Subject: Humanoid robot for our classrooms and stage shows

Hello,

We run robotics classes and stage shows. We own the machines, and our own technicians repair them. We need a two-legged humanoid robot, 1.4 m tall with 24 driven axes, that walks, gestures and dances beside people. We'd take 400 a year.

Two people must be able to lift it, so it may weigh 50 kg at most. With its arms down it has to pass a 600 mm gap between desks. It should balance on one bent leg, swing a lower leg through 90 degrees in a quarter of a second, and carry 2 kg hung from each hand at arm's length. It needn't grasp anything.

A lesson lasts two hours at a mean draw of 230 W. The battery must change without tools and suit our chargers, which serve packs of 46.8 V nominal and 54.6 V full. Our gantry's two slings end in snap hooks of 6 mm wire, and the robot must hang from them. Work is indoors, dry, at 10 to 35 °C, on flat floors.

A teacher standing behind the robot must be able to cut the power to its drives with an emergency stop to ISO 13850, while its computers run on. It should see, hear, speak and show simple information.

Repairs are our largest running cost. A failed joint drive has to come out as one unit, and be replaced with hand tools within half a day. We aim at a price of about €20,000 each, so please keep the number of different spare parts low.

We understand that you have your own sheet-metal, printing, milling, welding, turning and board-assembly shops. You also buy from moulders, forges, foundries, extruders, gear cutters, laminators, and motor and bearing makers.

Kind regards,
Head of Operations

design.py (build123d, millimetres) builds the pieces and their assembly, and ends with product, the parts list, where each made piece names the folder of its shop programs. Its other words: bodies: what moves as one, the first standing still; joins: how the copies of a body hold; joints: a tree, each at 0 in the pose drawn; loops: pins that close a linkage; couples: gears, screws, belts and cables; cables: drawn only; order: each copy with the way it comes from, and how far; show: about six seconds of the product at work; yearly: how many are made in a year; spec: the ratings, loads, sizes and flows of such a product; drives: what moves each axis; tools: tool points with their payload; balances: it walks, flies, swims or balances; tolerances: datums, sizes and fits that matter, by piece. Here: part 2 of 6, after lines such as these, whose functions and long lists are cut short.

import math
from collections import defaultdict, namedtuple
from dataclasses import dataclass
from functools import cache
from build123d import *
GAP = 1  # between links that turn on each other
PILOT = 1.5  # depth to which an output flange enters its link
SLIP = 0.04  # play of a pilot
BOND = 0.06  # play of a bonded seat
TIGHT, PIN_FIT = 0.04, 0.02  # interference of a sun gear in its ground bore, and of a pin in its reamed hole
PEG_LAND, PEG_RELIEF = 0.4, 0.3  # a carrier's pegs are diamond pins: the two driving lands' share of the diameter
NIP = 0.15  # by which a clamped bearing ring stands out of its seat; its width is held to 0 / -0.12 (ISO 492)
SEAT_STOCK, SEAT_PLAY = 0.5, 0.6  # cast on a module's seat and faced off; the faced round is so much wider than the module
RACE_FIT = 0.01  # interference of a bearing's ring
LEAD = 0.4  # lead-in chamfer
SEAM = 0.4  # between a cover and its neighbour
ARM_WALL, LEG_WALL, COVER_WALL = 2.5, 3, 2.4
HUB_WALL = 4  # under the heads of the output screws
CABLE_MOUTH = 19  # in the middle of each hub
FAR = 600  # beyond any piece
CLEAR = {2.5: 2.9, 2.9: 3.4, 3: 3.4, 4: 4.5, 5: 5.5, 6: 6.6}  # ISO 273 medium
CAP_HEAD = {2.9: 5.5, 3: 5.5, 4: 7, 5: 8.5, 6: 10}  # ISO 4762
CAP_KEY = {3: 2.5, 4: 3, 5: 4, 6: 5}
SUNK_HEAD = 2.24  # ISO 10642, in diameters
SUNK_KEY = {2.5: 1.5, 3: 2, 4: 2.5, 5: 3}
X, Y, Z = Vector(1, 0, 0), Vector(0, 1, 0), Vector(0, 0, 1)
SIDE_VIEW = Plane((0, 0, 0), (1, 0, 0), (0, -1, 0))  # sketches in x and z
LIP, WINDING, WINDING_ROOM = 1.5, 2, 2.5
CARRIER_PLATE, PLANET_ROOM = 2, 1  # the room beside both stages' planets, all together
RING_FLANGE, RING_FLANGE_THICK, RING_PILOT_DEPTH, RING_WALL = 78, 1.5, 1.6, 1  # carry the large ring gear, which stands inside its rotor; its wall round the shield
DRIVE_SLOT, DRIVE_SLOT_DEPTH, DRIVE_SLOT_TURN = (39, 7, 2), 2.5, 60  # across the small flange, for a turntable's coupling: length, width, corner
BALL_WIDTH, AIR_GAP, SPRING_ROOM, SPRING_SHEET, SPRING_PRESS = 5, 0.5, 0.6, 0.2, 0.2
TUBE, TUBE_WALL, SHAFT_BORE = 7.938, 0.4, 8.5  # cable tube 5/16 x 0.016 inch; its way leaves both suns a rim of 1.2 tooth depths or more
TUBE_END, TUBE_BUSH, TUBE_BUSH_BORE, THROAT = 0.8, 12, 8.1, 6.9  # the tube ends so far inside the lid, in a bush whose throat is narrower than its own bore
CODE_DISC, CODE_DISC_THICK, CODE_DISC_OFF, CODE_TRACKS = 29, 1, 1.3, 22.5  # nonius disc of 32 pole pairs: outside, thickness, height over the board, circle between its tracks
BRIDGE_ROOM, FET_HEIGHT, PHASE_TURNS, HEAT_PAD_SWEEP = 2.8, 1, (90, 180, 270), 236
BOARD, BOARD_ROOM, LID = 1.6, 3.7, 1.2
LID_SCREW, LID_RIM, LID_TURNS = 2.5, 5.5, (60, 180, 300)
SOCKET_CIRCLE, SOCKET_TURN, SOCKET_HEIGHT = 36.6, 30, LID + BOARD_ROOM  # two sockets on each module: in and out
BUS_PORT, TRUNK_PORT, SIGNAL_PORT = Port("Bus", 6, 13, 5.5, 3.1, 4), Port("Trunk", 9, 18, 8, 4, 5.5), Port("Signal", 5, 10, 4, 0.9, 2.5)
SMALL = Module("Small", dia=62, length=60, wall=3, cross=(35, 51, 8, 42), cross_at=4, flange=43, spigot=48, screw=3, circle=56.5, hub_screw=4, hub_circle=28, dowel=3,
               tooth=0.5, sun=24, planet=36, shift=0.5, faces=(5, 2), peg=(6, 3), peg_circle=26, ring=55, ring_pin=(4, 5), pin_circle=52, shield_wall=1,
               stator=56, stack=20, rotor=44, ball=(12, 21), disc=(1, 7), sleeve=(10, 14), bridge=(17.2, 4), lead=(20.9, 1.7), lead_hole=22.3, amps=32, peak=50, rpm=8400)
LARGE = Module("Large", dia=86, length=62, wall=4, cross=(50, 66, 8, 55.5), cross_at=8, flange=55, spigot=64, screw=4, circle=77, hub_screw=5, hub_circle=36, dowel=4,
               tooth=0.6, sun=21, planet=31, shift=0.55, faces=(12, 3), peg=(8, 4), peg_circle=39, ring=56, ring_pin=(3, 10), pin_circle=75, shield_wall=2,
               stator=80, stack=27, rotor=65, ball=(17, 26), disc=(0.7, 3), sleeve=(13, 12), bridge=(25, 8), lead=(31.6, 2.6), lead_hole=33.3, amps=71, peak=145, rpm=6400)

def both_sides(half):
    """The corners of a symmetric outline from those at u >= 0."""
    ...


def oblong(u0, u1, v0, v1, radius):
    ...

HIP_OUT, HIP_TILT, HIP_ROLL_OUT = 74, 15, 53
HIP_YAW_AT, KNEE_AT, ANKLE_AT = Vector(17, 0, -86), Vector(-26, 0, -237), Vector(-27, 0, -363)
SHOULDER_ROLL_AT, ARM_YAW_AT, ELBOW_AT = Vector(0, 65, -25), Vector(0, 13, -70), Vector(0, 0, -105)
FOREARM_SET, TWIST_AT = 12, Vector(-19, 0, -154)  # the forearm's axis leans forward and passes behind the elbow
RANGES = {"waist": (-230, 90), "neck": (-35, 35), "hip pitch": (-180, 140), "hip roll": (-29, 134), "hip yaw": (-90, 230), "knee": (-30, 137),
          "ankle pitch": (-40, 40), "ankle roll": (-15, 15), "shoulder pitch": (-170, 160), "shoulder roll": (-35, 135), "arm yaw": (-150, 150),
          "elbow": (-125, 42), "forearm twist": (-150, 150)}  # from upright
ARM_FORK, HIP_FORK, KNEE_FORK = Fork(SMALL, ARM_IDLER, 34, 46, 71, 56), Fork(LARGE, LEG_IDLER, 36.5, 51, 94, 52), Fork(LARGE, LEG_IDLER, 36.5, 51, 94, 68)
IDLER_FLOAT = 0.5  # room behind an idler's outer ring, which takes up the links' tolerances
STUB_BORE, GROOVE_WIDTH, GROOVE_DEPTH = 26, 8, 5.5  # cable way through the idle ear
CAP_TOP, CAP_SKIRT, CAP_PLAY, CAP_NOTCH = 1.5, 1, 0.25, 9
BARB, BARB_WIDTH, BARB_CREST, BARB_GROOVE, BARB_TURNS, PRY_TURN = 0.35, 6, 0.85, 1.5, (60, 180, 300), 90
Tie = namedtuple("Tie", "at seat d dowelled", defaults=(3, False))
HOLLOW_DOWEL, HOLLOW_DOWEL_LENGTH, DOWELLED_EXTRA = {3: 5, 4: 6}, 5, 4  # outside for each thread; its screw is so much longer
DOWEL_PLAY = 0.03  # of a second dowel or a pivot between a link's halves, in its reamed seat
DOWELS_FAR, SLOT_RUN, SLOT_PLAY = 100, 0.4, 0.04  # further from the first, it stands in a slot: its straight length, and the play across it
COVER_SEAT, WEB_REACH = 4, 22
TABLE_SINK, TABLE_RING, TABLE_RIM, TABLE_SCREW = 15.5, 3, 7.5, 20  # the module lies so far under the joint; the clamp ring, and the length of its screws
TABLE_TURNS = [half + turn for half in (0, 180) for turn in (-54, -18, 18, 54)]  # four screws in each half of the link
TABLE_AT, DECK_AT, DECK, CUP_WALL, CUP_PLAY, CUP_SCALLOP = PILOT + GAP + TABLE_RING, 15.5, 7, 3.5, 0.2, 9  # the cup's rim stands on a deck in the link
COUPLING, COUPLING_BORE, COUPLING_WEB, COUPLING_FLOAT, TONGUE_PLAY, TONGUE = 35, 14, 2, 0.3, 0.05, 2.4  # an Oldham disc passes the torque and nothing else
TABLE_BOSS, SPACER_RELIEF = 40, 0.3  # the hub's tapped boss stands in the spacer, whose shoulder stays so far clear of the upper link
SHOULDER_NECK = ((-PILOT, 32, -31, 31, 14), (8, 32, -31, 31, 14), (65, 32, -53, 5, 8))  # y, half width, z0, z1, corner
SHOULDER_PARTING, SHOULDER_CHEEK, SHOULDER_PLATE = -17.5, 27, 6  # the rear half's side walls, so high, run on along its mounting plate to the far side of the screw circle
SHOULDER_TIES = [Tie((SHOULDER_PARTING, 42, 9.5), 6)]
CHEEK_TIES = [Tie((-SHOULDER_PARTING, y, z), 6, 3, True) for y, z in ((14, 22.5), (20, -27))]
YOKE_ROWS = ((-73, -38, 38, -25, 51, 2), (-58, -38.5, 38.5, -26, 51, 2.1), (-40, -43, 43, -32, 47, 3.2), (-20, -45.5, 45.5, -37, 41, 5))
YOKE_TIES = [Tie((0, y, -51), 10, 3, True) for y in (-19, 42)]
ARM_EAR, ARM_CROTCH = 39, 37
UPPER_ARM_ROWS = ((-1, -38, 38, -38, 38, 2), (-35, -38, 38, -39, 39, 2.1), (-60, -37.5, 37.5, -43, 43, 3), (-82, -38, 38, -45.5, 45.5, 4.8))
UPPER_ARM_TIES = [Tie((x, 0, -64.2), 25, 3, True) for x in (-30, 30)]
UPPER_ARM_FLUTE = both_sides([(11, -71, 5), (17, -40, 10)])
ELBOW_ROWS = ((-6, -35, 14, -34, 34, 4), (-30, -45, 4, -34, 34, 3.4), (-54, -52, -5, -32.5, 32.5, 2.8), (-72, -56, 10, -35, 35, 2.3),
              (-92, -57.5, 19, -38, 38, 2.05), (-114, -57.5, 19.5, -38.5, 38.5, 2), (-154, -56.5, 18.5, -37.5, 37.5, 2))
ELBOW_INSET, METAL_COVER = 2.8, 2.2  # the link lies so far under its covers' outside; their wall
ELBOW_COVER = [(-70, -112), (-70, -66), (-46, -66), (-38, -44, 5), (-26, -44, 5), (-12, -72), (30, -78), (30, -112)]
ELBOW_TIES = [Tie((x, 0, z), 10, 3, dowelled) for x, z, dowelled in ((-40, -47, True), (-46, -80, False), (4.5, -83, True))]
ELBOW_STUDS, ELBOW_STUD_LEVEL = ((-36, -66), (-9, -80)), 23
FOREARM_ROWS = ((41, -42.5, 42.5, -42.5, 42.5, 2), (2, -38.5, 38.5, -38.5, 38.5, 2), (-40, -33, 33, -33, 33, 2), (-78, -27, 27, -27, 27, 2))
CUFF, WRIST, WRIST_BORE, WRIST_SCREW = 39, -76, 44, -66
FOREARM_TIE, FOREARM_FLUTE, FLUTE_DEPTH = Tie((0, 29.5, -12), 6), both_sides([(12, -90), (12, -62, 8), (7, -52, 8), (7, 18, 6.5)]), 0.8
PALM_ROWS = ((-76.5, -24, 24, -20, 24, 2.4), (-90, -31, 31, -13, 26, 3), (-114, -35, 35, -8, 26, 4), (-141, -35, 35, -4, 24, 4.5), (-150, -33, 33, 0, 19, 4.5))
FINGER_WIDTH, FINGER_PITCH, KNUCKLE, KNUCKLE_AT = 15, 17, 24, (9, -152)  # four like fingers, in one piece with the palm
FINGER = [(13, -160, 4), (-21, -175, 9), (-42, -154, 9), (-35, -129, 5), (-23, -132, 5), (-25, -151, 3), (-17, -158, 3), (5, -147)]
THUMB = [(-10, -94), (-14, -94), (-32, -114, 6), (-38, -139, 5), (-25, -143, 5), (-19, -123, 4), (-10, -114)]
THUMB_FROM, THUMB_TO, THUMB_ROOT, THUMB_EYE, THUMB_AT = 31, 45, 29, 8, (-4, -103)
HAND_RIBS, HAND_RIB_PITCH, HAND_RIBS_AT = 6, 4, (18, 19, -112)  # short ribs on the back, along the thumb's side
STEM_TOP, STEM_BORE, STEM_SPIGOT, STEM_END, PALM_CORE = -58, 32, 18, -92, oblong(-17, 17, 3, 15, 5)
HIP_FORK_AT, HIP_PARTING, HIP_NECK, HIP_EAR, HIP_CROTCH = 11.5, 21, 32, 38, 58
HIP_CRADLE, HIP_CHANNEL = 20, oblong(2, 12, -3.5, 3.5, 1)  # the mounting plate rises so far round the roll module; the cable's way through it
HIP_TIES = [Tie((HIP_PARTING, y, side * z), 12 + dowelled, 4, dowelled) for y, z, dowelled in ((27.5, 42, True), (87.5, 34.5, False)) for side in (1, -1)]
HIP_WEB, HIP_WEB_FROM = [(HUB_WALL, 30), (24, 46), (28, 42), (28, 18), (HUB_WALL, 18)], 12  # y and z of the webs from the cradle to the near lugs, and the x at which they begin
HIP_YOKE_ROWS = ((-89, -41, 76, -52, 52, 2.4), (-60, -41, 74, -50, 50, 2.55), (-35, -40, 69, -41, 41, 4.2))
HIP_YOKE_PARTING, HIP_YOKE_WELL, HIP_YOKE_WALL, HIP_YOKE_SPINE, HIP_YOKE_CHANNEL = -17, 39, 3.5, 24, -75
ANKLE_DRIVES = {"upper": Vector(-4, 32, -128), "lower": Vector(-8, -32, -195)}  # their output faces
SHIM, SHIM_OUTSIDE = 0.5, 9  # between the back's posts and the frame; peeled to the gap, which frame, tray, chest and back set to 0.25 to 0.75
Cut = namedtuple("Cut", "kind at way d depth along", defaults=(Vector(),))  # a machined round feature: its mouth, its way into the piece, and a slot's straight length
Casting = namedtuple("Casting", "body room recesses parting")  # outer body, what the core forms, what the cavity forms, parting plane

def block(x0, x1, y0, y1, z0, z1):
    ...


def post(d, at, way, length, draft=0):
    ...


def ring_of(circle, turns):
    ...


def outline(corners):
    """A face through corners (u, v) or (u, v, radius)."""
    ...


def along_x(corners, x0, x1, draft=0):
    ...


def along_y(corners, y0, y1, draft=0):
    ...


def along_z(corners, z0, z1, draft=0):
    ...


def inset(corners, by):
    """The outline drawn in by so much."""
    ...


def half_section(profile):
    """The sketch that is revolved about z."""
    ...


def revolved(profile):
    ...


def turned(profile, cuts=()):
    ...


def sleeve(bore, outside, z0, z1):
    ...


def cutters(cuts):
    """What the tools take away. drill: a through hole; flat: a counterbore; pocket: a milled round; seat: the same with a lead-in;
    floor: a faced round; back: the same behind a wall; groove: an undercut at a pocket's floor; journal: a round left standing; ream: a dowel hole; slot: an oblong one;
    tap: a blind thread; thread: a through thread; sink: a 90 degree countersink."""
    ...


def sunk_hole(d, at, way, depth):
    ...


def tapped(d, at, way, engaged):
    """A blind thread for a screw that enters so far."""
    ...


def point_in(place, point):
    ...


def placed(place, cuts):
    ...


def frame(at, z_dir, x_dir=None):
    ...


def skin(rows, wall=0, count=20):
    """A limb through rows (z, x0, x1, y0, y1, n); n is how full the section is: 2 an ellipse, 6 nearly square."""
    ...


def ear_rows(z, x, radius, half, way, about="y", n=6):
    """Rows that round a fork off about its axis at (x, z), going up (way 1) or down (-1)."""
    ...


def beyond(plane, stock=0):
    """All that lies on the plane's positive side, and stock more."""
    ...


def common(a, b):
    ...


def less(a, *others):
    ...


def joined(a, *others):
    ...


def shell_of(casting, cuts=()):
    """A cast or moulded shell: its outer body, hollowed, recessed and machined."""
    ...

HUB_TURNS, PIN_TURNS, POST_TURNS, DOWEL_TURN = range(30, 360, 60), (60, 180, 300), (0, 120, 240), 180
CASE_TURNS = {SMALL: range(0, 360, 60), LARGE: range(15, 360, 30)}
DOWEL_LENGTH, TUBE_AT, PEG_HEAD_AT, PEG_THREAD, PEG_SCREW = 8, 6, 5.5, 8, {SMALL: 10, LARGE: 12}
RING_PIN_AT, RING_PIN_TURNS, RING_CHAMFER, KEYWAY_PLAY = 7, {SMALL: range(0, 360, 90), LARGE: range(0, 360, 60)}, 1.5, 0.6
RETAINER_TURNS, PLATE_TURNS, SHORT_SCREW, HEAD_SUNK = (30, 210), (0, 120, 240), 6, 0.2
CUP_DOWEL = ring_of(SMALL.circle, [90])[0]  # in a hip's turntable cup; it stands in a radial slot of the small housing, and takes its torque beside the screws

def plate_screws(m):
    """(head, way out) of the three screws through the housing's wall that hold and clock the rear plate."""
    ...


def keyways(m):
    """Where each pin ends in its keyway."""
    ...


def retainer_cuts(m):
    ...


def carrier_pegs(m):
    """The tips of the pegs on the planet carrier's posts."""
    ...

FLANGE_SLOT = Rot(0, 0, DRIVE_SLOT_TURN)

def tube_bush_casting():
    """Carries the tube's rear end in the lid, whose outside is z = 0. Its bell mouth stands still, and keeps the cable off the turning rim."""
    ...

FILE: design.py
def make_tube_bush():
    return shell_of(tube_bush_casting())


def rotor_disc(m):
    front = m.front_ball_at + BALL_WIDTH + m.disc[0]
    return front, front + m.disc[1]


def shaft_profile(m, stock=0):
    """A hollow shaft with a bearing seat on each side of the disc that carries the magnets. The sun is tight only from that disc on, and clear of the thin front seat.
    Stock is left on the seats and in the sun's bore for grinding."""
    seat, socket, collar, (front, rear), end = m.ball[0] + RACE_FIT + 2 * stock, m.sleeve[0] - TIGHT - 2 * stock, m.ball[0] + 2.4, rotor_disc(m), m.board_at - CODE_DISC_OFF
    relief, floor, near, far = m.sleeve[0] + 0.2, m.shield_at + m.sleeve[1] + 0.5, m.front_ball_at + BALL_WIDTH, m.rear_ball_at
    return [(relief, -m.shield_at, 0.2), (seat, -m.shield_at, 0.3 + stock), (seat, -near), (collar, -near), (collar, -front),
            (m.rotor_bore - BOND, -front), (m.rotor_bore - BOND, -rear, LEAD), (collar, -rear), (collar, -far), (seat, -far), (seat, -end, LEAD + stock),
            (SHAFT_BORE, -end, 0.3), (SHAFT_BORE, -floor), (socket, -floor), (socket, -front - LEAD), (relief, -front)]


def make_rotor_shaft(m):
    return turned(shaft_profile(m))


def shield_profile(m):
    """Parts the greased gear room from the motor. The front rotor bearing slides in it, with a spring before its outer ring."""
    top, hub, end, seat = -m.shield_at, m.ball[1] + 5, -m.front_ball_at - BALL_WIDTH, m.ball[1] + SLIP / 2
    return [(m.ball[1] - 6, top), (m.shield, top, 0.2), (m.shield, top - m.shield_wall), (hub, top - m.shield_wall), (hub, end, LEAD),
            (seat, end, LEAD), (seat, SPRING_ROOM - m.front_ball_at), (m.ball[1] - 6, SPRING_ROOM - m.front_ball_at)]


def make_bearing_shield(m):
    return turned(shield_profile(m))


def plate_profile(m):
    """Locates the rear rotor bearing; its rim carries the driver board, and its web takes the transistors' heat."""
    hub, web, floor, well, seat = m.ball[1] + 5, -m.plate_at, BRIDGE_ROOM - m.board_at, m.plate - 2 * LID_RIM - 1, m.ball[1] + SLIP / 2
    return [(seat, -m.rear_ball_at, LEAD), (hub, -m.rear_ball_at, LEAD), (hub, web), (m.plate - SLIP, web, LEAD), (m.plate - SLIP, -m.board_at),
            (well, -m.board_at), (well, floor), (m.ball[1] - 2, floor), (m.ball[1] - 2, web), (seat, web)]


def phase_leads(m):
    """(pad, end on the winding) of each phase lead, which slants through the rear plate's web, clear of the rotor; the thermistor's pair goes with the middle one."""
    web, winding = (BRIDGE_ROOM + m.board_at - m.plate_at) / 2, m.board_at - m.stack_at - m.stack - WINDING
    slant = (m.lead_hole - m.lead[0]) / web
    return [(out * m.lead[0] - Z * m.board_at, out * (m.lead[0] + slant * winding) + Z * (winding - m.board_at)) for out in ring_of(2, PHASE_TURNS)]


def plate_cuts(m):
    return [*(Cut("thread", p - Z * m.board_at, Z, LID_SCREW, m.board_at - m.plate_at) for p in ring_of(m.lid_circle, LID_TURNS)),
            *(Cut("flat", p - Z * m.board_at, Z, m.lead[1] + 1.4, m.board_at - m.plate_at + 0.3) for p in ring_of(2 * m.lead_hole, PHASE_TURNS))]


def plate_rim_cuts(m):
    return [tapped(LID_SCREW, out * m.plate / 2 + Z * head.Z, -out, SHORT_SCREW + HEAD_SUNK - (m.dia - m.plate) / 2) for head, out in plate_screws(m)]


def make_rear_plate(m):
    return turned(plate_profile(m), plate_cuts(m) + plate_rim_cuts(m))


def lid_profile(m):
    well = m.plate - 2 * LID_RIM
    return [(well, -m.lid_at), (m.dia, -m.lid_at), (m.dia, -m.length, 1), (TUBE_BUSH, -m.length), (TUBE_BUSH, -m.length + LID, 0.2), (well, -m.length + LID)]


def lid_cuts(m):
    return [cut for p in ring_of(m.lid_circle, LID_TURNS) for cut in sunk_hole(LID_SCREW, p - Z * m.length, Z, LID + BOARD_ROOM)]


LID_WINDOW = (BUS_PORT.thick + 1, BUS_PORT.wide + 1, 2)
SOCKETS = {end: Rot(0, 0, end * SOCKET_TURN) * Pos(SOCKET_CIRCLE / 2, 0, 0) for end in (1, -1)}


def make_module_lid(m):
    with BuildPart() as lid:
        revolve(half_section(lid_profile(m)), Axis.Z)
        with BuildSketch(Plane.XY.offset(-m.length)):
            with Locations(*SOCKETS.values()):
                RectangleRounded(*LID_WINDOW)
        extrude(amount=LID, mode=Mode.SUBTRACT)
        add(cutters(lid_cuts(m)), mode=Mode.SUBTRACT)
    return lid.part


BOARD_HOLE = 2.7


def board_sizes(m):
    """Outside and centre hole of the driver board."""
    return m.plate - 0.4, round(TUBE) + 3


def pin_holes(port, place):
    """The holes in a board for a socket's power pins."""
    return [place * Pos(0, side * port.pin_at) * Face(Wire.make_circle(port.pin / 2)) for side in (1, -1)]


def make_driver_board(m):
    outside, bore = board_sizes(m)
    with BuildPart() as board:
        with BuildSketch():
            Circle(outside / 2)
            Circle(bore / 2, mode=Mode.SUBTRACT)
            with Locations(*ring_of(m.lid_circle, LID_TURNS)):
                Circle(BOARD_HOLE / 2, mode=Mode.SUBTRACT)
            with Locations(*ring_of(2 * m.lead[0], PHASE_TURNS)):
                Circle(m.lead[1] / 2 + 0.2, mode=Mode.SUBTRACT)
            for place in SOCKETS.values():
                add(pin_holes(BUS_PORT, place), mode=Mode.SUBTRACT)
        extrude(amount=BOARD)
    return board.part


# ================================================================ joint module: bought pieces
STATOR_SLOTS = 18


def make_stator(m):
    """The laminated stack with its slot openings and potted end windings."""
    bore, top, foot = m.rotor + 2 * AIR_GAP, -m.stack_at, -m.stack_at - m.stack
    with BuildPart() as stator:
        revolve(half_section([(bore, top + WINDING, LEAD), (m.stator - 3, top + WINDING, 1), (m.stator - 3, top), (m.stator, top),
                              (m.stator, foot), (m.stator - 3, foot), (m.stator - 3, foot - WINDING, 1), (bore, foot - WINDING, LEAD)]), Axis.Z)
        with BuildSketch(Plane.XY.offset(foot)):
            with PolarLocations(bore / 2, STATOR_SLOTS):
                Rectangle(1.6, 1.6)
        extrude(amount=m.stack, mode=Mode.SUBTRACT)
    return stator.part


def make_magnet_rotor(m):
    top, foot, stop = -m.stack_at, -m.stack_at - m.stack, -rotor_disc(m)[1]
    return turned([(m.rotor_bore, top, LEAD), (m.rotor, top), (m.rotor, foot), (m.rotor_bore - 2, foot), (m.rotor_bore - 2, stop), (m.rotor_bore, stop)])


def make_ring_gear(m):
    """Both stages run in it. It slides in cold, and is turned until the pins enter its four shallow keyways."""
    pitch, pin = m.ring_circle, m.ring_pin[0]  # the bought gears are drawn at their pitch circles
    with BuildPart() as cutter:
        with BuildSketch():
            SlotCenterToCenter(KEYWAY_PLAY, pin)
        extrude(amount=pin)
        fillet(cutter.edges().group_by(Axis.Z)[0], 0.1 * pin)
    with BuildPart() as ring:
        revolve(half_section([(pitch + 0.2, -m.ring_at), (m.ring, -m.ring_at, RING_CHAMFER), (m.ring, -m.shield_at), (pitch + 0.2, -m.shield_at)]), Axis.Z)
        add([floor * cutter.part for floor in keyways(m)], mode=Mode.SUBTRACT)
    return ring.part


def make_nested_ring_gear(m):
    """It stands inside the rotor on a piloted flange, whose six open keyways go over the housing's pins. Its free end carries the bearing shield."""
    pilot, nose, back, end = m.shoulder - SLIP / 2, RING_PILOT_DEPTH - m.ring_at, -m.ring_at - RING_FLANGE_THICK, -m.shield_at - m.shield_wall
    teeth, clear, first, seat, key = m.ring_circle + 0.2, m.cross[3], -m.ring_at - 0.4, m.shield + SLIP / 2, m.ring_pin[0] + SLOT_PLAY
    with BuildPart() as ring:
        revolve(half_section([(clear, nose), (pilot, nose, 0.3), (pilot, -m.ring_at), (RING_FLANGE, -m.ring_at), (RING_FLANGE, back), (m.ring, back, RING_CHAMFER), (m.ring, end, 0.2),
                              (seat, end, 0.3), (seat, -m.shield_at), (teeth, -m.shield_at), (teeth, first), (clear, first)]), Axis.Z)
        with BuildSketch(Plane.XY.offset(back)):
            with PolarLocations(RING_FLANGE / 2, len(RING_PIN_TURNS[m]), RING_PIN_TURNS[m][0]):
                SlotCenterToCenter(RING_FLANGE - m.pin_circle + KEYWAY_PLAY, key)
        extrude(amount=RING_FLANGE_THICK, mode=Mode.SUBTRACT)
    return ring.part


def make_planet_carrier(m):
    """The two planet stages; the slow stage's posts end in tapped pegs, which drive the output flange."""
    (slow_face, fast_face), plate, planet = m.faces, m.cross[3] - 1, m.tooth * m.planet
    slow = -m.gear_at - CARRIER_PLATE - 0.2
    web = slow - slow_face - 0.2
    fast = -m.shield_at + 0.4
    with BuildPart() as carrier:
        for level, thick, d in ((-m.gear_at, CARRIER_PLATE, plate), (web, LIP, min(plate, m.ring_circle - 3))):
            with BuildSketch(Plane.XY.offset(level)):
                Circle(d / 2)
            extrude(amount=-thick)
        with BuildSketch(Plane.XY.offset(web)):
            Circle(m.sun_circle / 2 - 0.1)
        extrude(amount=slow_face + 0.2)
        for level, face, d in ((slow - slow_face, slow_face, planet), (fast, fast_face, planet), (fast, -m.gear_at - fast, m.peg[0] - 1)):
            with BuildSketch(Plane.XY.offset(level)):
                with Locations(*ring_of(m.planet_circle, PIN_TURNS)):
                    Circle(d / 2)
            extrude(amount=face)
        for p, turn in zip(carrier_pegs(m), POST_TURNS):
            with BuildSketch(Plane(p)):
                Circle((m.peg[0] + PIN_FIT) / 2)
                Rectangle(PEG_LAND * m.peg[0], 2 * m.peg[0], rotation=turn, mode=Mode.INTERSECT)
                Circle((m.peg[0] - PEG_RELIEF) / 2)
            extrude(amount=web - p.Z)
            add(post(m.screw, p, -Z, PEG_THREAD), mode=Mode.SUBTRACT)
        Cylinder(SHAFT_BORE / 2, 2 * m.length, mode=Mode.SUBTRACT)
    return carrier.part


def make_sun_gear(m):
    top, pitch, d, end = -m.shield_at + m.faces[1] + 0.2, m.sun_circle - 0.2, m.sleeve[0], -m.shield_at - m.sleeve[1]
    return turned([(SHAFT_BORE, top), (pitch, top), (pitch, -m.shield_at), (d, -m.shield_at), (d, end, 0.3), (SHAFT_BORE, end)])


def raceway(d, width):
    """Where the rolling elements stand in the inner ring."""
    return [(d, width / 2 - 1), (d - 1, width / 2), (d, width / 2 + 1)]


def make_outer_ring(bore, outside, width, race):
    """A bearing's outer ring with its rolling elements and seals; race is the inner ring's outside."""
    rim = outside - (race - bore)
    return turned([(race + 0.1, 0.3), (rim, 0.3), (rim, 0), (outside, 0, 0.3), (outside, width, 0.3), (rim, width), (rim, width - 0.3), (race + 0.1, width - 0.3), *raceway(race + 0.1, width)[::-1]])


def make_inner_ring(bore, outside, width, race):
    return turned([(bore, 0, 0.3), (race, 0), *raceway(race, width), (race, width), (bore, width, 0.3)])


def ball_sizes(m):
    return (*m.ball, BALL_WIDTH, m.ball[0] + 2.9)


def make_flanged_ring(m):
    """The small output bearing's outer ring with its rollers and seals: a spigot for the link, a drilled flange, and a pilot for the housing."""
    (_, outside, width, race), top, foot, rim = m.cross, -m.cross_at, -m.gear_at, m.flange + 2
    rollers = [(d, foot + z) for d, z in raceway(race + 0.1, width)]
    return turned([(race + 0.1, top - 0.3), (rim, top - 0.3), (rim, top), (m.spigot - SLIP, top, 0.3), (m.spigot - SLIP, -m.nose), (m.dia, -m.nose, 0.3), (m.dia, -m.lip_at),
                   (outside, -m.lip_at), (outside, foot, 0.3), (rim, foot), (rim, foot + 0.3), (race + 0.1, foot + 0.3), *rollers],
                  [*retainer_cuts(m), Cut("drill", CUP_DOWEL - Z * m.nose, -Z, CLEAR[m.dowel], LIP)])


def make_rotor_encoder(m):
    """A steel disc with two fine magnetic tracks toward the board; poles 1.3 wide have under 1 per cent of their field left at the other sensor. Its hub stops on the rear bearing."""
    bore, hub, face = m.ball[0] + BOND, m.ball[0] + 2.4, CODE_DISC_OFF - m.board_at
    return turned([(bore, face), (CODE_DISC, face), (CODE_DISC, face + CODE_DISC_THICK), (hub, face + CODE_DISC_THICK), (hub, -m.plate_at), (bore, -m.plate_at, 0.2)])


def make_output_encoder(m):
    """The same on the board's other side. It sits on the tube in a weak compound, and is drawn off to free the board."""
    bore, hub, face = TUBE + BOND, round(TUBE) + 2, -m.lid_at - CODE_DISC_OFF
    return turned([(bore, -m.board_at, 0.2), (hub, -m.board_at), (hub, face), (CODE_DISC, face), (CODE_DISC, face - CODE_DISC_THICK), (bore, face - CODE_DISC_THICK)])


def make_preload_spring(m):
    """A disc spring, at its free height; its rim presses the front bearing's outer ring to the rear."""
    bore, rim, top, foot = m.ball[1] - 5, m.ball[1] - 0.8, SPRING_ROOM - m.front_ball_at, -m.front_ball_at - SPRING_PRESS
    return turned([(bore, top), (rim, foot + SPRING_SHEET), (rim, foot), (bore, top - SPRING_SHEET)])


def make_heat_pad(m):
    """Fills the gap from the transistors and shunts to the rear plate, as squeezed."""
    (radius, width), floor, face = m.bridge, BRIDGE_ROOM - m.board_at, FET_HEIGHT - m.board_at
    with BuildPart() as pad:
        section = half_section([(2 * radius - width, floor), (2 * radius + width, floor), (2 * radius + width, face), (2 * radius - width, face)])
        revolve(Rot(0, 0, 180 - HEAT_PAD_SWEEP / 2) * section, Axis.Z, HEAT_PAD_SWEEP)
    return pad.part


def port_key(port):
    """The plug's nose, which one bevelled corner keys."""
    a, b = port.thick / 2 - 0.8, port.wide / 2 - 0.8
    return outline([(-a, -b), (a, -b), (a, b - 1.5), (a - 1.5, b), (-a, b)])


def make_socket(port):
    with BuildPart() as socket:
        with BuildSketch():
            RectangleRounded(port.thick, port.wide, 1.5)
        extrude(amount=SOCKET_HEIGHT)
        extrude(Plane.XY.offset(1) * port_key(port), SOCKET_HEIGHT, mode=Mode.SUBTRACT)
    return socket.part


def make_plug(port):
    """A right-angle plug for one lead, which leaves along y."""
    with BuildPart() as plug:
        extrude(Plane.XY.offset(1.2) * port_key(port), SOCKET_HEIGHT - 1.2)
        with BuildSketch(Plane.XY.offset(SOCKET_HEIGHT)):
            RectangleRounded(port.thick, port.wide, 1.5)
        extrude(amount=port.high)
    return plug.part


def port_holes(ports):
    return [hole for port, x, y, way in ports.values() for hole in pin_holes(port, Pos(x, y))]


# ================================================================ standard parts
def make_cap_screw(d, length):
    with BuildPart() as screw:
        revolve(half_section([(0, -length), (d, -length, 0.12 * d), (d, 0), (CAP_HEAD[d], 0), (CAP_HEAD[d], d, 0.09 * d), (0, d)]), Axis.Z)
        with BuildSketch(Plane.XY.offset(d)):
            RegularPolygon(CAP_KEY[d] / 2, 6, major_radius=False)
        extrude(amount=-0.55 * d, mode=Mode.SUBTRACT)
    return screw.part


def make_sunk_screw(d, length):
    with BuildPart() as screw:
        revolve(half_section([(0, -length), (d, -length, 0.1 * d), (d, -(SUNK_HEAD - 1) * d / 2), (SUNK_HEAD * d, 0), (0, 0)]), Axis.Z)
        with BuildSketch():
            RegularPolygon(SUNK_KEY[d] / 2, 6, major_radius=False)
        extrude(amount=-0.44 * d, mode=Mode.SUBTRACT)
    return screw.part


def make_dowel(d, length):
    return turned([(0, 0), (d, 0, 0.1 * d), (d, length, 0.1 * d), (0, length)])


def make_hollow_dowel(d):
    half = HOLLOW_DOWEL_LENGTH / 2
    return turned([(CLEAR[d], -half), (HOLLOW_DOWEL[d], -half, 0.3), (HOLLOW_DOWEL[d], half, 0.3), (CLEAR[d], half)])


def make_shim():
    return sleeve(CLEAR[4], SHIM_OUTSIDE, 0, SHIM)


def make_tapping_screw(length):
    with BuildPart() as screw:
        revolve(half_section([(0, -length), (0.6, -length), (2.9, 2.3 - length), (2.9, 0), (5.5, 0), (5.5, 1.4), (3.6, 2.4), (0, 2.4)]), Axis.Z)
        with BuildSketch(Plane.XY.offset(2.4)):
            Rectangle(3, 0.7)
            Rectangle(0.7, 3)
        extrude(amount=-1.3, mode=Mode.SUBTRACT)
    return screw.part


# ================================================================ what a link offers to a module, a fork and its other half
def case_holes(m, place):
    return placed(place, [cut for p in ring_of(m.circle, CASE_TURNS[m]) for cut in sunk_hole(m.screw, p - Z * (PILOT + GAP), -Z, m.wall + SEAT_STOCK)])


def case_cuts(m, place, inside=False):
    """Faced seat, spigot hole and countersunk holes in the wall that carries a housing. inside: seat and spigot hole are cut from there, in one set-up with the link's rim and dowel holes."""
    through = m.wall + SEAT_STOCK
    if inside:
        seat = [Cut("floor", -Z * m.cast_nose, Z, m.dia + SEAT_PLAY, SEAT_STOCK), Cut("seat", -Z * m.nose, Z, m.spigot, through)]
    else:
        seat = [Cut("seat", -Z * (PILOT + GAP), -Z, m.spigot, through), Cut("back", -Z * m.nose, -Z, m.dia + SEAT_PLAY, SEAT_STOCK)]
    return placed(place, seat) + case_holes(m, place)


def spigot_core(m, place):
    return place * post(m.spigot - 2, -Z * (m.nose + 1), Z, m.wall + 2)


def hub_cuts(m, place, dowel=True, mouth=True, wall=HUB_WALL):
    """Pilot, cable mouth, screw holes and dowel hole for an output flange."""
    return placed(place, [Cut("seat", -Z * PILOT, Z, m.flange, PILOT), *[Cut("pocket", Vector(), Z, CABLE_MOUTH, wall + 0.6)] * mouth,
                          *(Cut("drill", p, Z, CLEAR[m.hub_screw], wall + 0.6) for p in ring_of(m.hub_circle, HUB_TURNS)),
                          *(Cut("ream", p, Z, m.dowel, wall + 0.6) for p in ring_of(m.hub_circle, [DOWEL_TURN] * dowel))])


def on_side(parting, cuts):
    return [cut for cut in cuts if parting.to_local_coords(Vector(cut.at)).Z > -cut.d / 2]


def parting_at(at, way):
    return Plane(Vector(at), z_dir=way)


def half_of(body, room, parting, stock, recesses=(), tongue=None, notch=None):
    """The casting on one side of a parting, with stock on its rim. A tongue reaches across into the other half's notch."""
    side = beyond(parting, stock)
    side = joined(side, tongue) if tongue else less(side, notch) if notch else side
    return Casting(common(body, side), list(room), list(recesses), parting)


def tie_posts(ties, out):
    """Bosses across the parting, thicker round the heads, which lie toward out."""
    return [frame(at, out) * revolved([(0, -150), (2.3 * d, -150), (2.3 * d, seat - 4), (CAP_HEAD[d] + 3.6, seat - 2), (CAP_HEAD[d] + 3.6, 150), (0, 150)]) for at, seat, d, dowelled in ties]


def webbed_posts(ties, out, ways, half=0.8):
    """The bosses, each with a web that runs this way to the wall beside it; half: half its thickness, in screw diameters."""
    return [joined(boss, frame(at, out, way) * block(0, WEB_REACH, -half * d, half * d, -140, 140)) for boss, (at, seat, d, dowelled), way in zip(tie_posts(ties, out), ties, ways)]


def tie_depth(tie):
    """How far its screw passes the parting."""
    return 2 * tie.d + DOWELLED_EXTRA * tie.dowelled


def tie_cuts(ties, out, heads, reach=24):
    """The dowels are tight in the tapped half; the other half slides on, and its second seat takes up their distance."""
    seats = [Cut("ream", Vector(tie.at), out if heads else -out, HOLLOW_DOWEL[tie.d] - PIN_FIT * (not heads), HOLLOW_DOWEL_LENGTH / 2 + 0.2) for tie in ties if tie.dowelled]
    if heads:
        if seats:
            span = seats[1].at - seats[0].at
            seats[1] = seats[1]._replace(kind="slot", along=span.normalized() * SLOT_RUN) if span.length > DOWELS_FAR else seats[1]._replace(d=seats[1].d + DOWEL_PLAY)
        return seats + [cut for at, seat, d, dowelled in ties for cut in (Cut("drill", Vector(at), out, CLEAR[d], seat), Cut("flat", Vector(at) + out * (seat + reach), -out, CAP_HEAD[d] + 0.6, reach))]
    return seats + [tapped(tie.d, Vector(tie.at), -out, tie_depth(tie)) for tie in ties]


def output_of(fork, place, clock=0):
    """Where the module lies in a fork. A fork's z points to its driven ear, and its x to the ears' root."""
    return place * Pos(0, 0, fork.half + PILOT) * Rot(0, 0, clock)


def barrel(fork, place):
    """A drum with a hollow stub for the idle ear's bearing."""
    side, end = fork.half - GAP, -fork.half - fork.idler.width
    return place * revolved([(0, side), (fork.barrel, side, 2), (fork.barrel, -side, 2), (fork.idler.race, -side), (fork.idler.race, end), (0, end)])


def barrel_room(fork, place):
    m = fork.module
    side, wall, end, seat = fork.half - GAP, m.wall - 1 if m is LARGE else ARM_WALL, -fork.half - fork.idler.width - 1, fork.half + PILOT - m.cast_nose
    return place * revolved([(0, side + 1), (m.spigot - 2, side + 1), (m.spigot - 2, seat), (m.dia + 1.6, seat), (m.dia + 1.6, wall - side),
                             (STUB_BORE, wall - side), (STUB_BORE, end), (0, end)])


def barrel_cuts(fork, place, clock, driven):
    if driven:
        return case_cuts(fork.module, output_of(fork, place, clock), inside=True)
    return placed(place, [Cut("journal", -Z * (fork.half + fork.idler.width), Z, fork.idler.bore + RACE_FIT, fork.idler.width)])


def cap_floor(fork):
    return fork.half + max(PILOT + HUB_WALL, fork.idler.width)


def cap_well(fork, place, driven):
    out = Z if driven else -Z
    return place * post(fork.cap - 1.5, out * (cap_floor(fork) + 0.5), out, 30)


def ear_room(fork, place, length):
    """The idle ear's cable way: through the bearing, then along a groove on the ear's inner face."""
    side, (start, deepest) = -fork.half, fork.idler.groove[0]
    groove = [(start, side + 1), *((radius, side - depth) for radius, depth in fork.idler.groove), (length, side - GROOVE_DEPTH), (length, side + 1)]
    return [place * post(fork.idler.outside - 2.5, Z * (side + 1), -Z, deepest), place * along_y(groove, -GROOVE_WIDTH / 2, GROOVE_WIDTH / 2),
            place * block(fork.barrel / 2, length, -GROOVE_WIDTH / 2, GROOVE_WIDTH / 2, side, 8)]

def ear_cuts(fork, place, driven):
    out = Z if driven else -Z
    well = placed(place, [Cut("pocket", out * (fork.ear + 6), -out, fork.cap, fork.ear + 6 - cap_floor(fork)),
                          Cut("groove", out * (cap_floor(fork) + BARB_GROOVE), -out, fork.cap + 4 * BARB, BARB_GROOVE)])
    if not driven:
        return well + placed(place, [Cut("seat", -Z * fork.half, -Z, fork.idler.outside + BOND, fork.idler.width + IDLER_FLOAT)])
    m, step_down = fork.module, cap_floor(fork) - fork.half - PILOT - HUB_WALL
    heads = [Cut("pocket", Z * cap_floor(fork), -Z, m.hub_circle + CAP_HEAD[m.hub_screw] + 1.5, step_down)] * (step_down > 0)
    return well + placed(place, heads) + hub_cuts(m, output_of(fork, place))


def cap_casting(fork):
    """Three barbed tongues snap into the ear's groove; the notch in the skirt passes the cable, and the slot in the rim takes a blade."""
    d, crest, high, r = fork.cap - CAP_PLAY, fork.cap + 2 * BARB, fork.ear - cap_floor(fork), fork.cap / 2
    body = revolved([(0, high + 0.6), (d - 14, high + 0.6), (d - 12, high), (d - 0.2, high, 0.8), (d, 2), (d, 0), (0, 0)])
    bead = revolved([(d - 1, 0), (d, 0), (crest, 2 * BARB), (crest, BARB_GROOVE - BARB), (d - 1, BARB_GROOVE + (1 + CAP_PLAY) / 2)])
    barbs = [Rot(0, 0, turn) * common(bead, block(0, FAR, -BARB_WIDTH / 2 - 0.5, BARB_WIDTH / 2 + 0.5, -1, high)) for turn in BARB_TURNS]
    hollow = revolved([(0, -1), (d - 2 * CAP_SKIRT + 0.1, -1), (d - 2 * CAP_SKIRT - 0.1, high - CAP_TOP), (0, high - CAP_TOP + 0.6)])

    def slit(turn, off, width, top, start=r - 4):
        return Rot(0, 0, turn) * Pos(0, off) * along_x(both_sides([(width / 2 + 0.2, -1), (width / 2, top)]), start, r + 1)

    slits = [slit(turn, side * (BARB_WIDTH / 2 + 0.6), 1.2, high - CAP_TOP - 0.1) for turn in BARB_TURNS for side in (1, -1)]
    return Casting(joined(body, *barbs), [joined(hollow, slit(0, 0, CAP_NOTCH, high - 2 * CAP_TOP), slit(PRY_TURN, 0, 4.5, high + 0.3, r - 1.5), *slits)], [], Plane.XY.offset(BARB_CREST))


def stud_spots(studs, level, side):
    return [Vector(x, side * level, z) for x, z in studs]


def cover_casting(outer, inner, patch, spots, out, level):
    """A thin side cover with a hollow boss at each screw; the bosses end on the spots."""
    bosses = [post(9, spot - out * 40, out, 80) for spot in spots]
    below = [post(9.6, spot, -out, 60) for spot in spots if spot.dot(out) > level + 0.01]
    return Casting(common(outer, patch), [less(inner, *bosses), *below], [], parting_at(out * level, out))


def cover_cuts(spots, out):
    return tie_cuts([Tie(spot, COVER_SEAT) for spot in spots], out, True)


def stud_cuts(spots, out):
    return [tapped(3, spot, -out, 6) for spot in spots]


# ================================================================ turntables; z = 0 is the joint, where the upper link's pilot ends
UNDER_TABLE = Pos(0, 0, -TABLE_SINK)
TABLE_OUTPUT = UNDER_TABLE * Rot(0, 0, -HUB_TURNS[0])  # the flange is so turned that the hub's slot too lies between screws


def table_screws(table):
    return ring_of(table.outside + TABLE_RIM - 0.5, TABLE_TURNS)


def cup_sizes(table):
    """Diameters of the cup's rim, body and well."""
    return table.outside + 2 * TABLE_RIM, table.well + 2 * CUP_WALL, table.well


def table_core(table, place):
    """The step for the cup, as cast."""
    rim, body, _ = cup_sizes(table)
    return place * revolved([(0, 0), (rim - 2, 0), (rim - 2, 1 - DECK_AT), (body - 2, 1 - DECK_AT), (body - 2, -DECK_AT - DECK - 1), (0, -DECK_AT - DECK - 1)])


def table_cuts(table, place):
    """In the lower link: the deck, on which the cup stands with play all round."""
    (rim, body, _), top = cup_sizes(table), PILOT + GAP
    return placed(place, [Cut("pocket", -Z * top, -Z, rim + CUP_PLAY, DECK_AT - top), Cut("pocket", -Z * DECK_AT, -Z, body + CUP_PLAY, DECK + 0.3),
                          *(Cut("thread", p - Z * DECK_AT, -Z, 3, DECK) for p in table_screws(table))])


def table_cup_profile(table):
    """One turned piece seats both the bearing and the module."""
    (rim, body, well), seat, top, shoulder = cup_sizes(table), table.outside + RACE_FIT, -TABLE_AT - NIP, -TABLE_AT - table.width
    floor, foot = -TABLE_SINK - PILOT - GAP, -TABLE_SINK - SMALL.nose
    return [(seat, top, LEAD), (rim, top, LEAD), (rim, -DECK_AT, LEAD), (body, -DECK_AT), (body, foot, LEAD), (SMALL.spigot, foot, LEAD), (SMALL.spigot, floor),
            (well, floor), (well, shoulder), (seat, shoulder)]


def table_cup_cuts(table):
    """A narrow cup's shoulder is scalloped for the heads of the module's screws."""
    shoulder = TABLE_AT + table.width
    scallops = [Cut("flat", p - Z * shoulder, -Z, CUP_SCALLOP, TABLE_SINK + PILOT + GAP - shoulder) for p in ring_of(SMALL.circle, CASE_TURNS[SMALL])]
    return [Cut("drill", p - Z * TABLE_AT, -Z, CLEAR[3], DECK_AT - TABLE_AT) for p in table_screws(table)] + scallops * (cup_sizes(table)[2] < SMALL.circle + CUP_SCALLOP)


HUB_ROOF, HUB_TOP = TABLE_SINK - COUPLING_WEB - COUPLING_FLOAT, TABLE_AT + NIP
HUB_SLOT = Pos(0, 0, TABLE_SINK - HUB_ROOF) * TABLE_OUTPUT * FLANGE_SLOT * Rot(0, 0, 90) * Rot(180, 0, 0)


def table_hub_profile(table):
    """Carries the inner ring on its collar, and stands clear of the module's flange."""
    seat, collar, foot, step_at, boss, clear = table.bore - RACE_FIT, -TABLE_AT - table.width, -TABLE_SINK - PILOT, -HUB_TOP - PILOT, TABLE_BOSS - 0.4, SMALL.flange + 1
    return [(CABLE_MOUTH, -HUB_TOP, LEAD), (boss, -HUB_TOP, LEAD), (boss, step_at), (seat, step_at, LEAD), (seat, collar), (table.race, collar), (table.race, foot, LEAD),
            (clear, foot, LEAD), (clear, -HUB_ROOF), (CABLE_MOUTH, -HUB_ROOF, LEAD)]


def table_spacer_profile(table):
    """Centres the upper link in the inner ring; the link's six screws clamp that ring between it and the hub."""
    seat, shoulder = table.bore - SLIP, -PILOT - SPACER_RELIEF
    return [(CABLE_MOUTH, 0, 1), (SMALL.flange - SLIP, 0, LEAD), (SMALL.flange - SLIP, shoulder), (table.race, shoulder, LEAD), (table.race, -TABLE_AT),
            (seat, -TABLE_AT), (seat, -TABLE_AT - PILOT, LEAD), (TABLE_BOSS, -TABLE_AT - PILOT, LEAD), (TABLE_BOSS, -TABLE_AT), (CABLE_MOUTH, -TABLE_AT, LEAD)]


COUPLING_PROFILE = [(COUPLING_BORE, -TONGUE, LEAD), (COUPLING, -TONGUE, LEAD), (COUPLING, COUPLING_WEB + TONGUE, LEAD), (COUPLING_BORE, COUPLING_WEB + TONGUE, LEAD)]
TONGUE_WIDTH, TONGUE_ROOTS = DRIVE_SLOT[1] - TONGUE_PLAY, (Plane((0, 0, 0), X, -Z), Plane(Z * COUPLING_WEB, Y, Z))


def make_coupling_disc():
    """Its two greased tongues slide at right angles, one in the module's flange and one in the hub."""
    with BuildPart() as disc:
        revolve(half_section(COUPLING_PROFILE), Axis.Z)
        with BuildSketch(*TONGUE_ROOTS):
            with GridLocations(0, COUPLING + TONGUE_WIDTH, 1, 2):
                Rectangle(2 * COUPLING, COUPLING)
        extrude(amount=TONGUE, mode=Mode.SUBTRACT)
    return disc.part


def table_ring_profile(table):
    """Clamps the outer ring in the cup; its screws go on into both halves of the link."""
    bore, outside = table.outside - 6, table.outside + 2 * TABLE_RIM
    return [(bore, -PILOT - GAP, LEAD), (outside, -PILOT - GAP), (outside, -TABLE_AT, LEAD), (bore, -TABLE_AT)]


def table_ring_cuts(table):
    return [cut for p in table_screws(table) for cut in sunk_hole(3, p - Z * (PILOT + GAP), -Z, TABLE_RING)]


TABLE_DOWEL = ring_of(SMALL.hub_circle, [DOWEL_TURN])[0]
TABLE_HUB_CUTS = [*(Cut("thread", p - Z * HUB_TOP, -Z, SMALL.hub_screw, HUB_ROOF - HUB_TOP) for p in ring_of(SMALL.hub_circle, HUB_TURNS)),
                  Cut("ream", TABLE_DOWEL - Z * HUB_TOP, -Z, SMALL.dowel - PIN_FIT, HUB_ROOF - HUB_TOP + 0.6)]
TABLE_SPACER_CUTS = [*(Cut("drill", p, -Z, CLEAR[SMALL.hub_screw], TABLE_AT) for p in ring_of(SMALL.hub_circle, HUB_TURNS)), Cut("ream", TABLE_DOWEL, -Z, SMALL.dowel, TABLE_AT + 0.6)]
CUP_FLOOR_CUTS = case_holes(SMALL, UNDER_TABLE)
CUP_DOWEL_CUTS = placed(UNDER_TABLE, [Cut("ream", CUP_DOWEL - Z * (PILOT + GAP), -Z, SMALL.dowel - PIN_FIT, SMALL.wall + 0.6)])


# ================================================================ arm
PITCH_HUB = frame((0, 0, 0), Y, X)
SHOULDER_BARREL, SHOULDER_CLOCK = frame(SHOULDER_ROLL_AT, -X, -Z), -60
YOKE_FORK, YOKE_HUB = frame((0, 0, 0), -X, -Z), frame(ARM_YAW_AT, Z, Y)
ARM_YAW_CASE, ELBOW_FORK = frame((0, 0, 0), Z, Y) * Rot(0, 0, 60), frame(ELBOW_AT, -Y, Z)
ELBOW_BARREL, ELBOW_CLOCK, TWIST_CASE = frame((0, 0, 0), -Y, Z), -30, frame(TWIST_AT, -Z, -Y) * Rot(0, 0, 60)
TWIST_HUB, FOREARM_HALVES = frame((0, 0, 0), -Z, Y), (Rot(0, 0, 90), Rot(0, 0, -90))


def shoulder_neck(wall):
    sections = [SIDE_VIEW.offset(-y) * outline(oblong(wall - half, half - wall, z0 + wall, z1 - wall, corner - wall)).outer_wire() for y, half, z0, z1, corner in SHOULDER_NECK]
    return Solid.make_loft(sections, ruled=True)


@cache
def shoulder_body():
    room = less(shoulder_neck(ARM_WALL), beyond(parting_at(Y * SHOULDER_PLATE, -Y)), *webbed_posts(SHOULDER_TIES, -X, [Z], 1.25), *webbed_posts(CHEEK_TIES, X, (Z, -Z), 1.25))
    return joined(barrel(ARM_FORK, SHOULDER_BARREL), shoulder_neck(0)), [joined(room, barrel_room(ARM_FORK, SHOULDER_BARREL))]


def shoulder_cradle(reach, more=0):
    """The mounting plate and the side walls that stiffen it."""
    return joined(beyond(parting_at(Y * SHOULDER_PLATE, -Y), more), block(-FAR, reach, 0, SHOULDER_CHEEK + more, -FAR, FAR))


def shoulder_casting(driven, stock=0):
    """The link on the shoulder's pitch output, which holds the roll module; the rear half has the whole mounting plate, and the front half is screwed to its side walls."""
    return half_of(*shoulder_body(), parting_at(X * SHOULDER_PARTING, -X if driven else X), stock,
                   **({"tongue": shoulder_cradle(stock - SHOULDER_PARTING)} if driven else {"notch": shoulder_cradle(-stock - SHOULDER_PARTING, SEAM)}))


def shoulder_cuts(driven):
    return (barrel_cuts(ARM_FORK, SHOULDER_BARREL, SHOULDER_CLOCK, driven) + tie_cuts(SHOULDER_TIES, -X, driven, 10) + tie_cuts(CHEEK_TIES, X, not driven, 10)
            + hub_cuts(SMALL, PITCH_HUB, wall=SHOULDER_PLATE) * driven)


@cache
def yoke_body():
    rows, base = YOKE_ROWS + ear_rows(0, 0, ARM_EAR, ARM_FORK.ear, 1, "x"), ARM_YAW_AT.Z
    hollow = less(common(skin(YOKE_ROWS, ARM_WALL, 8), block(-FAR, FAR, -FAR, FAR, base + HUB_WALL, -ARM_CROTCH - ARM_WALL)), *tie_posts(YOKE_TIES, -X))
    slot = joined(along_y([(-ARM_FORK.half, 60), (-ARM_FORK.half, -ARM_CROTCH, 2), (ARM_FORK.half, -ARM_CROTCH, 2), (ARM_FORK.half, 60)], -60, 70),
                  along_z(oblong(-21, 21, ARM_YAW_AT.Y - 18, ARM_YAW_AT.Y + 18, 6), -ARM_CROTCH - 5, -ARM_CROTCH + 1), *ear_room(ARM_FORK, YOKE_FORK, ARM_CROTCH + 6))
    return common(skin(rows), beyond(Plane.XY.offset(base - PILOT))), [hollow, slot]


def yoke_casting(driven, stock=0):
    """The fork on the roll output; the rear half has the whole plate for the yaw output."""
    plate = parting_at(ARM_YAW_AT + Z * HUB_WALL, -Z)
    return half_of(*yoke_body(), parting_at((0, 0, 0), -X if driven else X), stock, [cap_well(ARM_FORK, YOKE_FORK, driven)],
                   **({"tongue": beyond(plate)} if driven else {"notch": beyond(plate, SEAM)}))


def yoke_cuts(driven):
    return ear_cuts(ARM_FORK, YOKE_FORK, driven) + tie_cuts(YOKE_TIES, -X, driven) + hub_cuts(SMALL, YOKE_HUB) * driven


def upper_arm_skin(wall=0):
    return skin(UPPER_ARM_ROWS + ear_rows(ELBOW_AT.Z, 0, ARM_EAR, ARM_FORK.ear, -1), wall)


@cache
def upper_arm_body():
    crotch = ELBOW_AT.Z + ARM_CROTCH
    hollow = less(common(skin(UPPER_ARM_ROWS, ARM_WALL, 10), block(-FAR, FAR, -FAR, FAR, crotch + 2, -SMALL.cast_nose)), *webbed_posts(UPPER_ARM_TIES, -Y, (-X, X)))
    slot = joined(along_x([(-ARM_FORK.half, crotch - 100), (-ARM_FORK.half, crotch, 2), (ARM_FORK.half, crotch, 2), (ARM_FORK.half, crotch - 100)], -60, 60),
                  *ear_room(ARM_FORK, ELBOW_FORK, ARM_CROTCH + 6))
    return less(upper_arm_skin(), beyond(Plane.XY.offset(-PILOT - GAP))), [hollow, slot, spigot_core(SMALL, ARM_YAW_CASE)]


def upper_arm_casting(driven, stock=0):
    """Holds the yaw module and ends in the elbow's fork; the same two halves serve both arms."""
    flutes = [] if driven else [less(along_y(UPPER_ARM_FLUTE, 20, 60), upper_arm_skin(FLUTE_DEPTH))]
    return half_of(*upper_arm_body(), parting_at((0, 0, 0), -Y if driven else Y), stock, [cap_well(ARM_FORK, ELBOW_FORK, driven), *flutes])


def upper_arm_cuts(driven):
    return ear_cuts(ARM_FORK, ELBOW_FORK, driven) + tie_cuts(UPPER_ARM_TIES, -Y, driven, 18) + on_side(parting_at((0, 0, 0), -Y if driven else Y), case_cuts(SMALL, ARM_YAW_CASE))


@cache
def elbow_body():
    neck = common(skin(ELBOW_ROWS, ELBOW_INSET), beyond(Plane.XY.offset(TWIST_AT.Z + PILOT + GAP)))
    studs = [post(14, spot - Y * side * 10, Y * side, 40) for side in (1, -1) for spot in stud_spots(ELBOW_STUDS, ELBOW_STUD_LEVEL, side)]
    hollow = less(common(skin(ELBOW_ROWS, ELBOW_INSET + ARM_WALL), block(-FAR, FAR, -FAR, FAR, TWIST_AT.Z + SMALL.cast_nose, -12)), *webbed_posts(ELBOW_TIES, -Y, (-X, -X, X)), *studs)
    return joined(barrel(ARM_FORK, ELBOW_BARREL), neck), [hollow, barrel_room(ARM_FORK, ELBOW_BARREL), spigot_core(SMALL, TWIST_CASE)]


def elbow_casting(driven, stock=0):
    """Holds the elbow module and the twist module."""
    side = -1 if driven else 1
    return half_of(*elbow_body(), parting_at((0, 0, 0), Y * side), stock, [post(10, spot, Y * side, 30) for spot in stud_spots(ELBOW_STUDS, ELBOW_STUD_LEVEL, side)])


def elbow_cuts(driven):
    side = -1 if driven else 1
    return (barrel_cuts(ARM_FORK, ELBOW_BARREL, ELBOW_CLOCK, driven) + tie_cuts(ELBOW_TIES, -Y, driven, 20) + on_side(parting_at((0, 0, 0), Y * side), case_cuts(SMALL, TWIST_CASE))
            + stud_cuts(stud_spots(ELBOW_STUDS, ELBOW_STUD_LEVEL, side), Y * side))


def elbow_cover_casting():
    inner = common(skin(ELBOW_ROWS, METAL_COVER), along_y(inset(ELBOW_COVER, -1), -1, 60))
    return cover_casting(skin(ELBOW_ROWS), inner, along_y(ELBOW_COVER, SEAM, 60), stud_spots(ELBOW_STUDS, ELBOW_STUD_LEVEL, 1), Y, SEAM)


def elbow_cover_cuts():
    return cover_cuts(stud_spots(ELBOW_STUDS, ELBOW_STUD_LEVEL, 1), Y)


FOREARM_TIES = [FOREARM_TIE, FOREARM_TIE._replace(at=point_in(Rot(0, 0, 180), FOREARM_TIE.at))]


def forearm_casting(stock=0):
    """Half of the cone that turns with the hand; two alike make a forearm. Its cuff overlaps the twist module, and a flute runs down to the wrist screw."""
    inner = skin(FOREARM_ROWS, ARM_WALL, 8)
    hollow = less(common(inner, block(-FAR, FAR, -FAR, FAR, WRIST_SCREW + 10, -HUB_WALL)), *tie_posts(FOREARM_TIES, X))
    room = [common(inner, beyond(Plane.XY.offset(PILOT))), hollow, post(WRIST_BORE, Z * (WRIST - 1), Z, 24)]
    flute = less(along_x(FOREARM_FLUTE, 10, 50), skin(FOREARM_ROWS, FLUTE_DEPTH, 8), beyond(parting_at(Z * (WRIST - 1), -Z)))
    return half_of(common(skin(FOREARM_ROWS, 0, 8), block(-FAR, FAR, -FAR, FAR, WRIST, CUFF)), room, parting_at((0, 0, 0), X), stock, [flute])


WRIST_SEAT = Vector(WRIST_BORE / 2 + 3, 0, WRIST_SCREW)


def forearm_cuts():
    return (on_side(parting_at((0, 0, 0), X), hub_cuts(SMALL, TWIST_HUB, False)) + tie_cuts(FOREARM_TIES[:1], X, True) + tie_cuts(FOREARM_TIES[1:], -X, False)
            + [Cut("flat", WRIST_SEAT + X * 6, -X, 10, 6), Cut("drill", WRIST_SEAT, -X, CLEAR[3], 4)])


PALM_TOP, STEM = PALM_ROWS[0][0], WRIST_BORE - 0.4
STEM_PROFILE = [(STEM_BORE, STEM_TOP, LEAD), (STEM, STEM_TOP, 1), (STEM, PALM_TOP, LEAD), (STEM_SPIGOT, PALM_TOP), (STEM_SPIGOT, STEM_END, 1),
                (STEM_SPIGOT - 5, STEM_END), (STEM_SPIGOT - 5, PALM_TOP + LEG_WALL), (STEM_BORE, PALM_TOP + LEG_WALL)]


def stem_cuts():
    return [Cut("thread", Vector(side * STEM / 2, 0, WRIST_SCREW), X * -side, 3, (STEM - STEM_BORE) / 2 + 0.3) for side in (1, -1)]


def make_wrist_stem():
    return turned(STEM_PROFILE, stem_cuts())


def palm():
    x, y, z = HAND_RIBS_AT
    grooves = [block(x, 50, y, 40, z - k * HAND_RIB_PITCH, z - (k + 0.5) * HAND_RIB_PITCH) for k in range(HAND_RIBS)]
    return less(skin(PALM_ROWS, 0, 10), *(less(groove, skin(PALM_ROWS, FLUTE_DEPTH, 10)) for groove in grooves))


def finger(x, width):
    """A curled finger and its knuckle, which is a little wider."""
    return [along_x(FINGER, x - width / 2 + 1, x + width / 2 - 1), post(KNUCKLE, (x - width / 2, *KNUCKLE_AT), X, width)]


def stem_socket():
    """The seat of the stem's spigot, and the palm's hollow."""
    return joined(post(STEM_SPIGOT + BOND, Z * (STEM_END - 1), Z, 60), along_z(PALM_CORE, PALM_ROWS[3][0], STEM_TOP + 20, 1))


def thumb():
    """The thumb and its round root, which is cored from outside."""
    end, floor = THUMB_TO + 3, THUMB_FROM - 11
    root = revolved([(0, 0), (THUMB_ROOT, 0), (THUMB_ROOT, end, 2), (0, end)])
    return [frame((0, *THUMB_AT), X) * root, along_x(THUMB, THUMB_FROM, THUMB_TO)], post(THUMB_EYE, (floor, *THUMB_AT), X, end - floor + 1, 1)


@cache
def make_left_hand():
    """A passive fist of hard rubber, bonded on the wrist's stem."""
    with BuildPart() as hand:
        add(palm())
        for k in range(4):
            add(finger((k - 1.5) * FINGER_PITCH, FINGER_WIDTH))
        solids, eye = thumb()
        add(solids)
        add([stem_socket(), eye], mode=Mode.SUBTRACT)
    return hand.part


# ================================================================ leg
HIP_BARREL, HIP_CLOCK = frame((HIP_FORK_AT, HIP_ROLL_OUT, 0), X, -Y), 120
HIP_YOKE_FORK, HIP_YOKE_HUB = frame(X * HIP_FORK_AT, X, -Z), frame(HIP_YAW_AT, Z, X)
THIGH_TOP, THIGH_FORK = frame((0, 0, 0), Z, -Y), frame(KNEE_AT, Y, Z)
KNEE_BARREL, KNEE_CLOCK, ANKLE_CLOCK = frame((0, 0, 0), Y, Z), 0, 60
ANKLE_CASES = {"upper": frame(ANKLE_DRIVES["upper"], Y, Z), "lower": frame(ANKLE_DRIVES["lower"], -Y, Z) * Rot(0, 0, 40)}


def hip_cradle(more=0):
    """The deep mounting plate, less the way by which the roll module slides in from behind."""
    return less(beyond(parting_at(Y * HIP_CRADLE, -Y), more), post(LARGE.dia + 2 - 2 * more, (0, HIP_ROLL_OUT, 0), -X, 100))


@cache
def hip_body():
    back, front = HIP_FORK_AT - HIP_FORK.half + GAP, HIP_FORK_AT + HIP_FORK.half - GAP
    plate = along_y([(-HIP_NECK, -HIP_NECK, HIP_NECK - 4), (front - 6, -HIP_NECK, 18), (front - 6, HIP_NECK, 18), (-HIP_NECK, HIP_NECK, HIP_NECK - 4)], -PILOT, HUB_WALL)
    neck = along_y([(back + 1, -HIP_NECK, 14), (front - 6, -HIP_NECK, 18), (front - 6, HIP_NECK, 18), (back + 1, HIP_NECK, 14)], HUB_WALL, HIP_ROLL_OUT)
    lugs = [post(11, (back + 3, y, z), X, front - back - 10) for (x, y, z), *rest in HIP_TIES]
    webs = [along_x([(y, side * z) for y, z in HIP_WEB], HIP_WEB_FROM, front - 7) for side in (1, -1)]
    return joined(barrel(HIP_FORK, HIP_BARREL), plate, neck, *lugs, *webs)


def hip_casting(driven, stock=0):
    """The link on the hip's pitch output, which holds the roll module; turned over, it serves the other leg."""
    room = joined(barrel_room(HIP_FORK, HIP_BARREL), along_x(HIP_CHANNEL, 0, -HIP_NECK - 1)) if driven else barrel_room(HIP_FORK, HIP_BARREL)
    return half_of(hip_body(), [room], parting_at(X * HIP_PARTING, X if driven else -X), stock, **({"tongue": hip_cradle()} if driven else {"notch": hip_cradle(SEAM)}))


def hip_cuts(driven):
    ties = [cut._replace(at=cut.at + X * cut.depth, way=-X) if cut.kind == "drill" else cut for cut in tie_cuts(HIP_TIES, X, driven, 15)]
    wells = placed(PITCH_HUB, [Cut("flat", p + Z * HIP_CRADLE, -Z, CAP_HEAD[LARGE.hub_screw] + 1.5, HIP_CRADLE - HUB_WALL) for p in ring_of(LARGE.hub_circle, HUB_TURNS)])
    return barrel_cuts(HIP_FORK, HIP_BARREL, HIP_CLOCK, driven) + ties + (hub_cuts(LARGE, PITCH_HUB, wall=HIP_ROLL_OUT - LARGE.dia / 2) + wells) * driven


@cache
def hip_yoke_body():
    rows, back, front = HIP_YOKE_ROWS + ear_rows(0, HIP_FORK_AT, HIP_EAR, HIP_FORK.ear, 1, "x"), HIP_FORK_AT - HIP_FORK.half, HIP_FORK_AT + HIP_FORK.half
    channel = block(back - 5.5, HIP_YAW_AT.X, -GROOVE_WIDTH / 2 - 0.5, GROOVE_WIDTH / 2 + 0.5, HIP_YOKE_CHANNEL, 7 - HIP_CROTCH)
    return skin(rows), along_y([(back, 60), (back, -HIP_CROTCH, 6), (front, -HIP_CROTCH, 6), (front, 60)], -70, 70), channel


HIP_YOKE_FOOT = HIP_YAW_AT - Z * PILOT


def drum_reliefs(more):
    """Where the pelvis's drum dips into the edge of the yoke's base at the inward end of the roll, for either leg"""
    place, d = Rot(-HIP_TILT - RANGES["hip roll"][0], 0, 0) * Pos(0, -HIP_ROLL_OUT, 0) * PITCH_HUB, HIP_FORK.barrel + 2 * more
    return [Rot(0, 0, turn) * place * revolved([(0, more), (d, more, 5), (d, -20), (0, -20)]) for turn in (0, 180)]
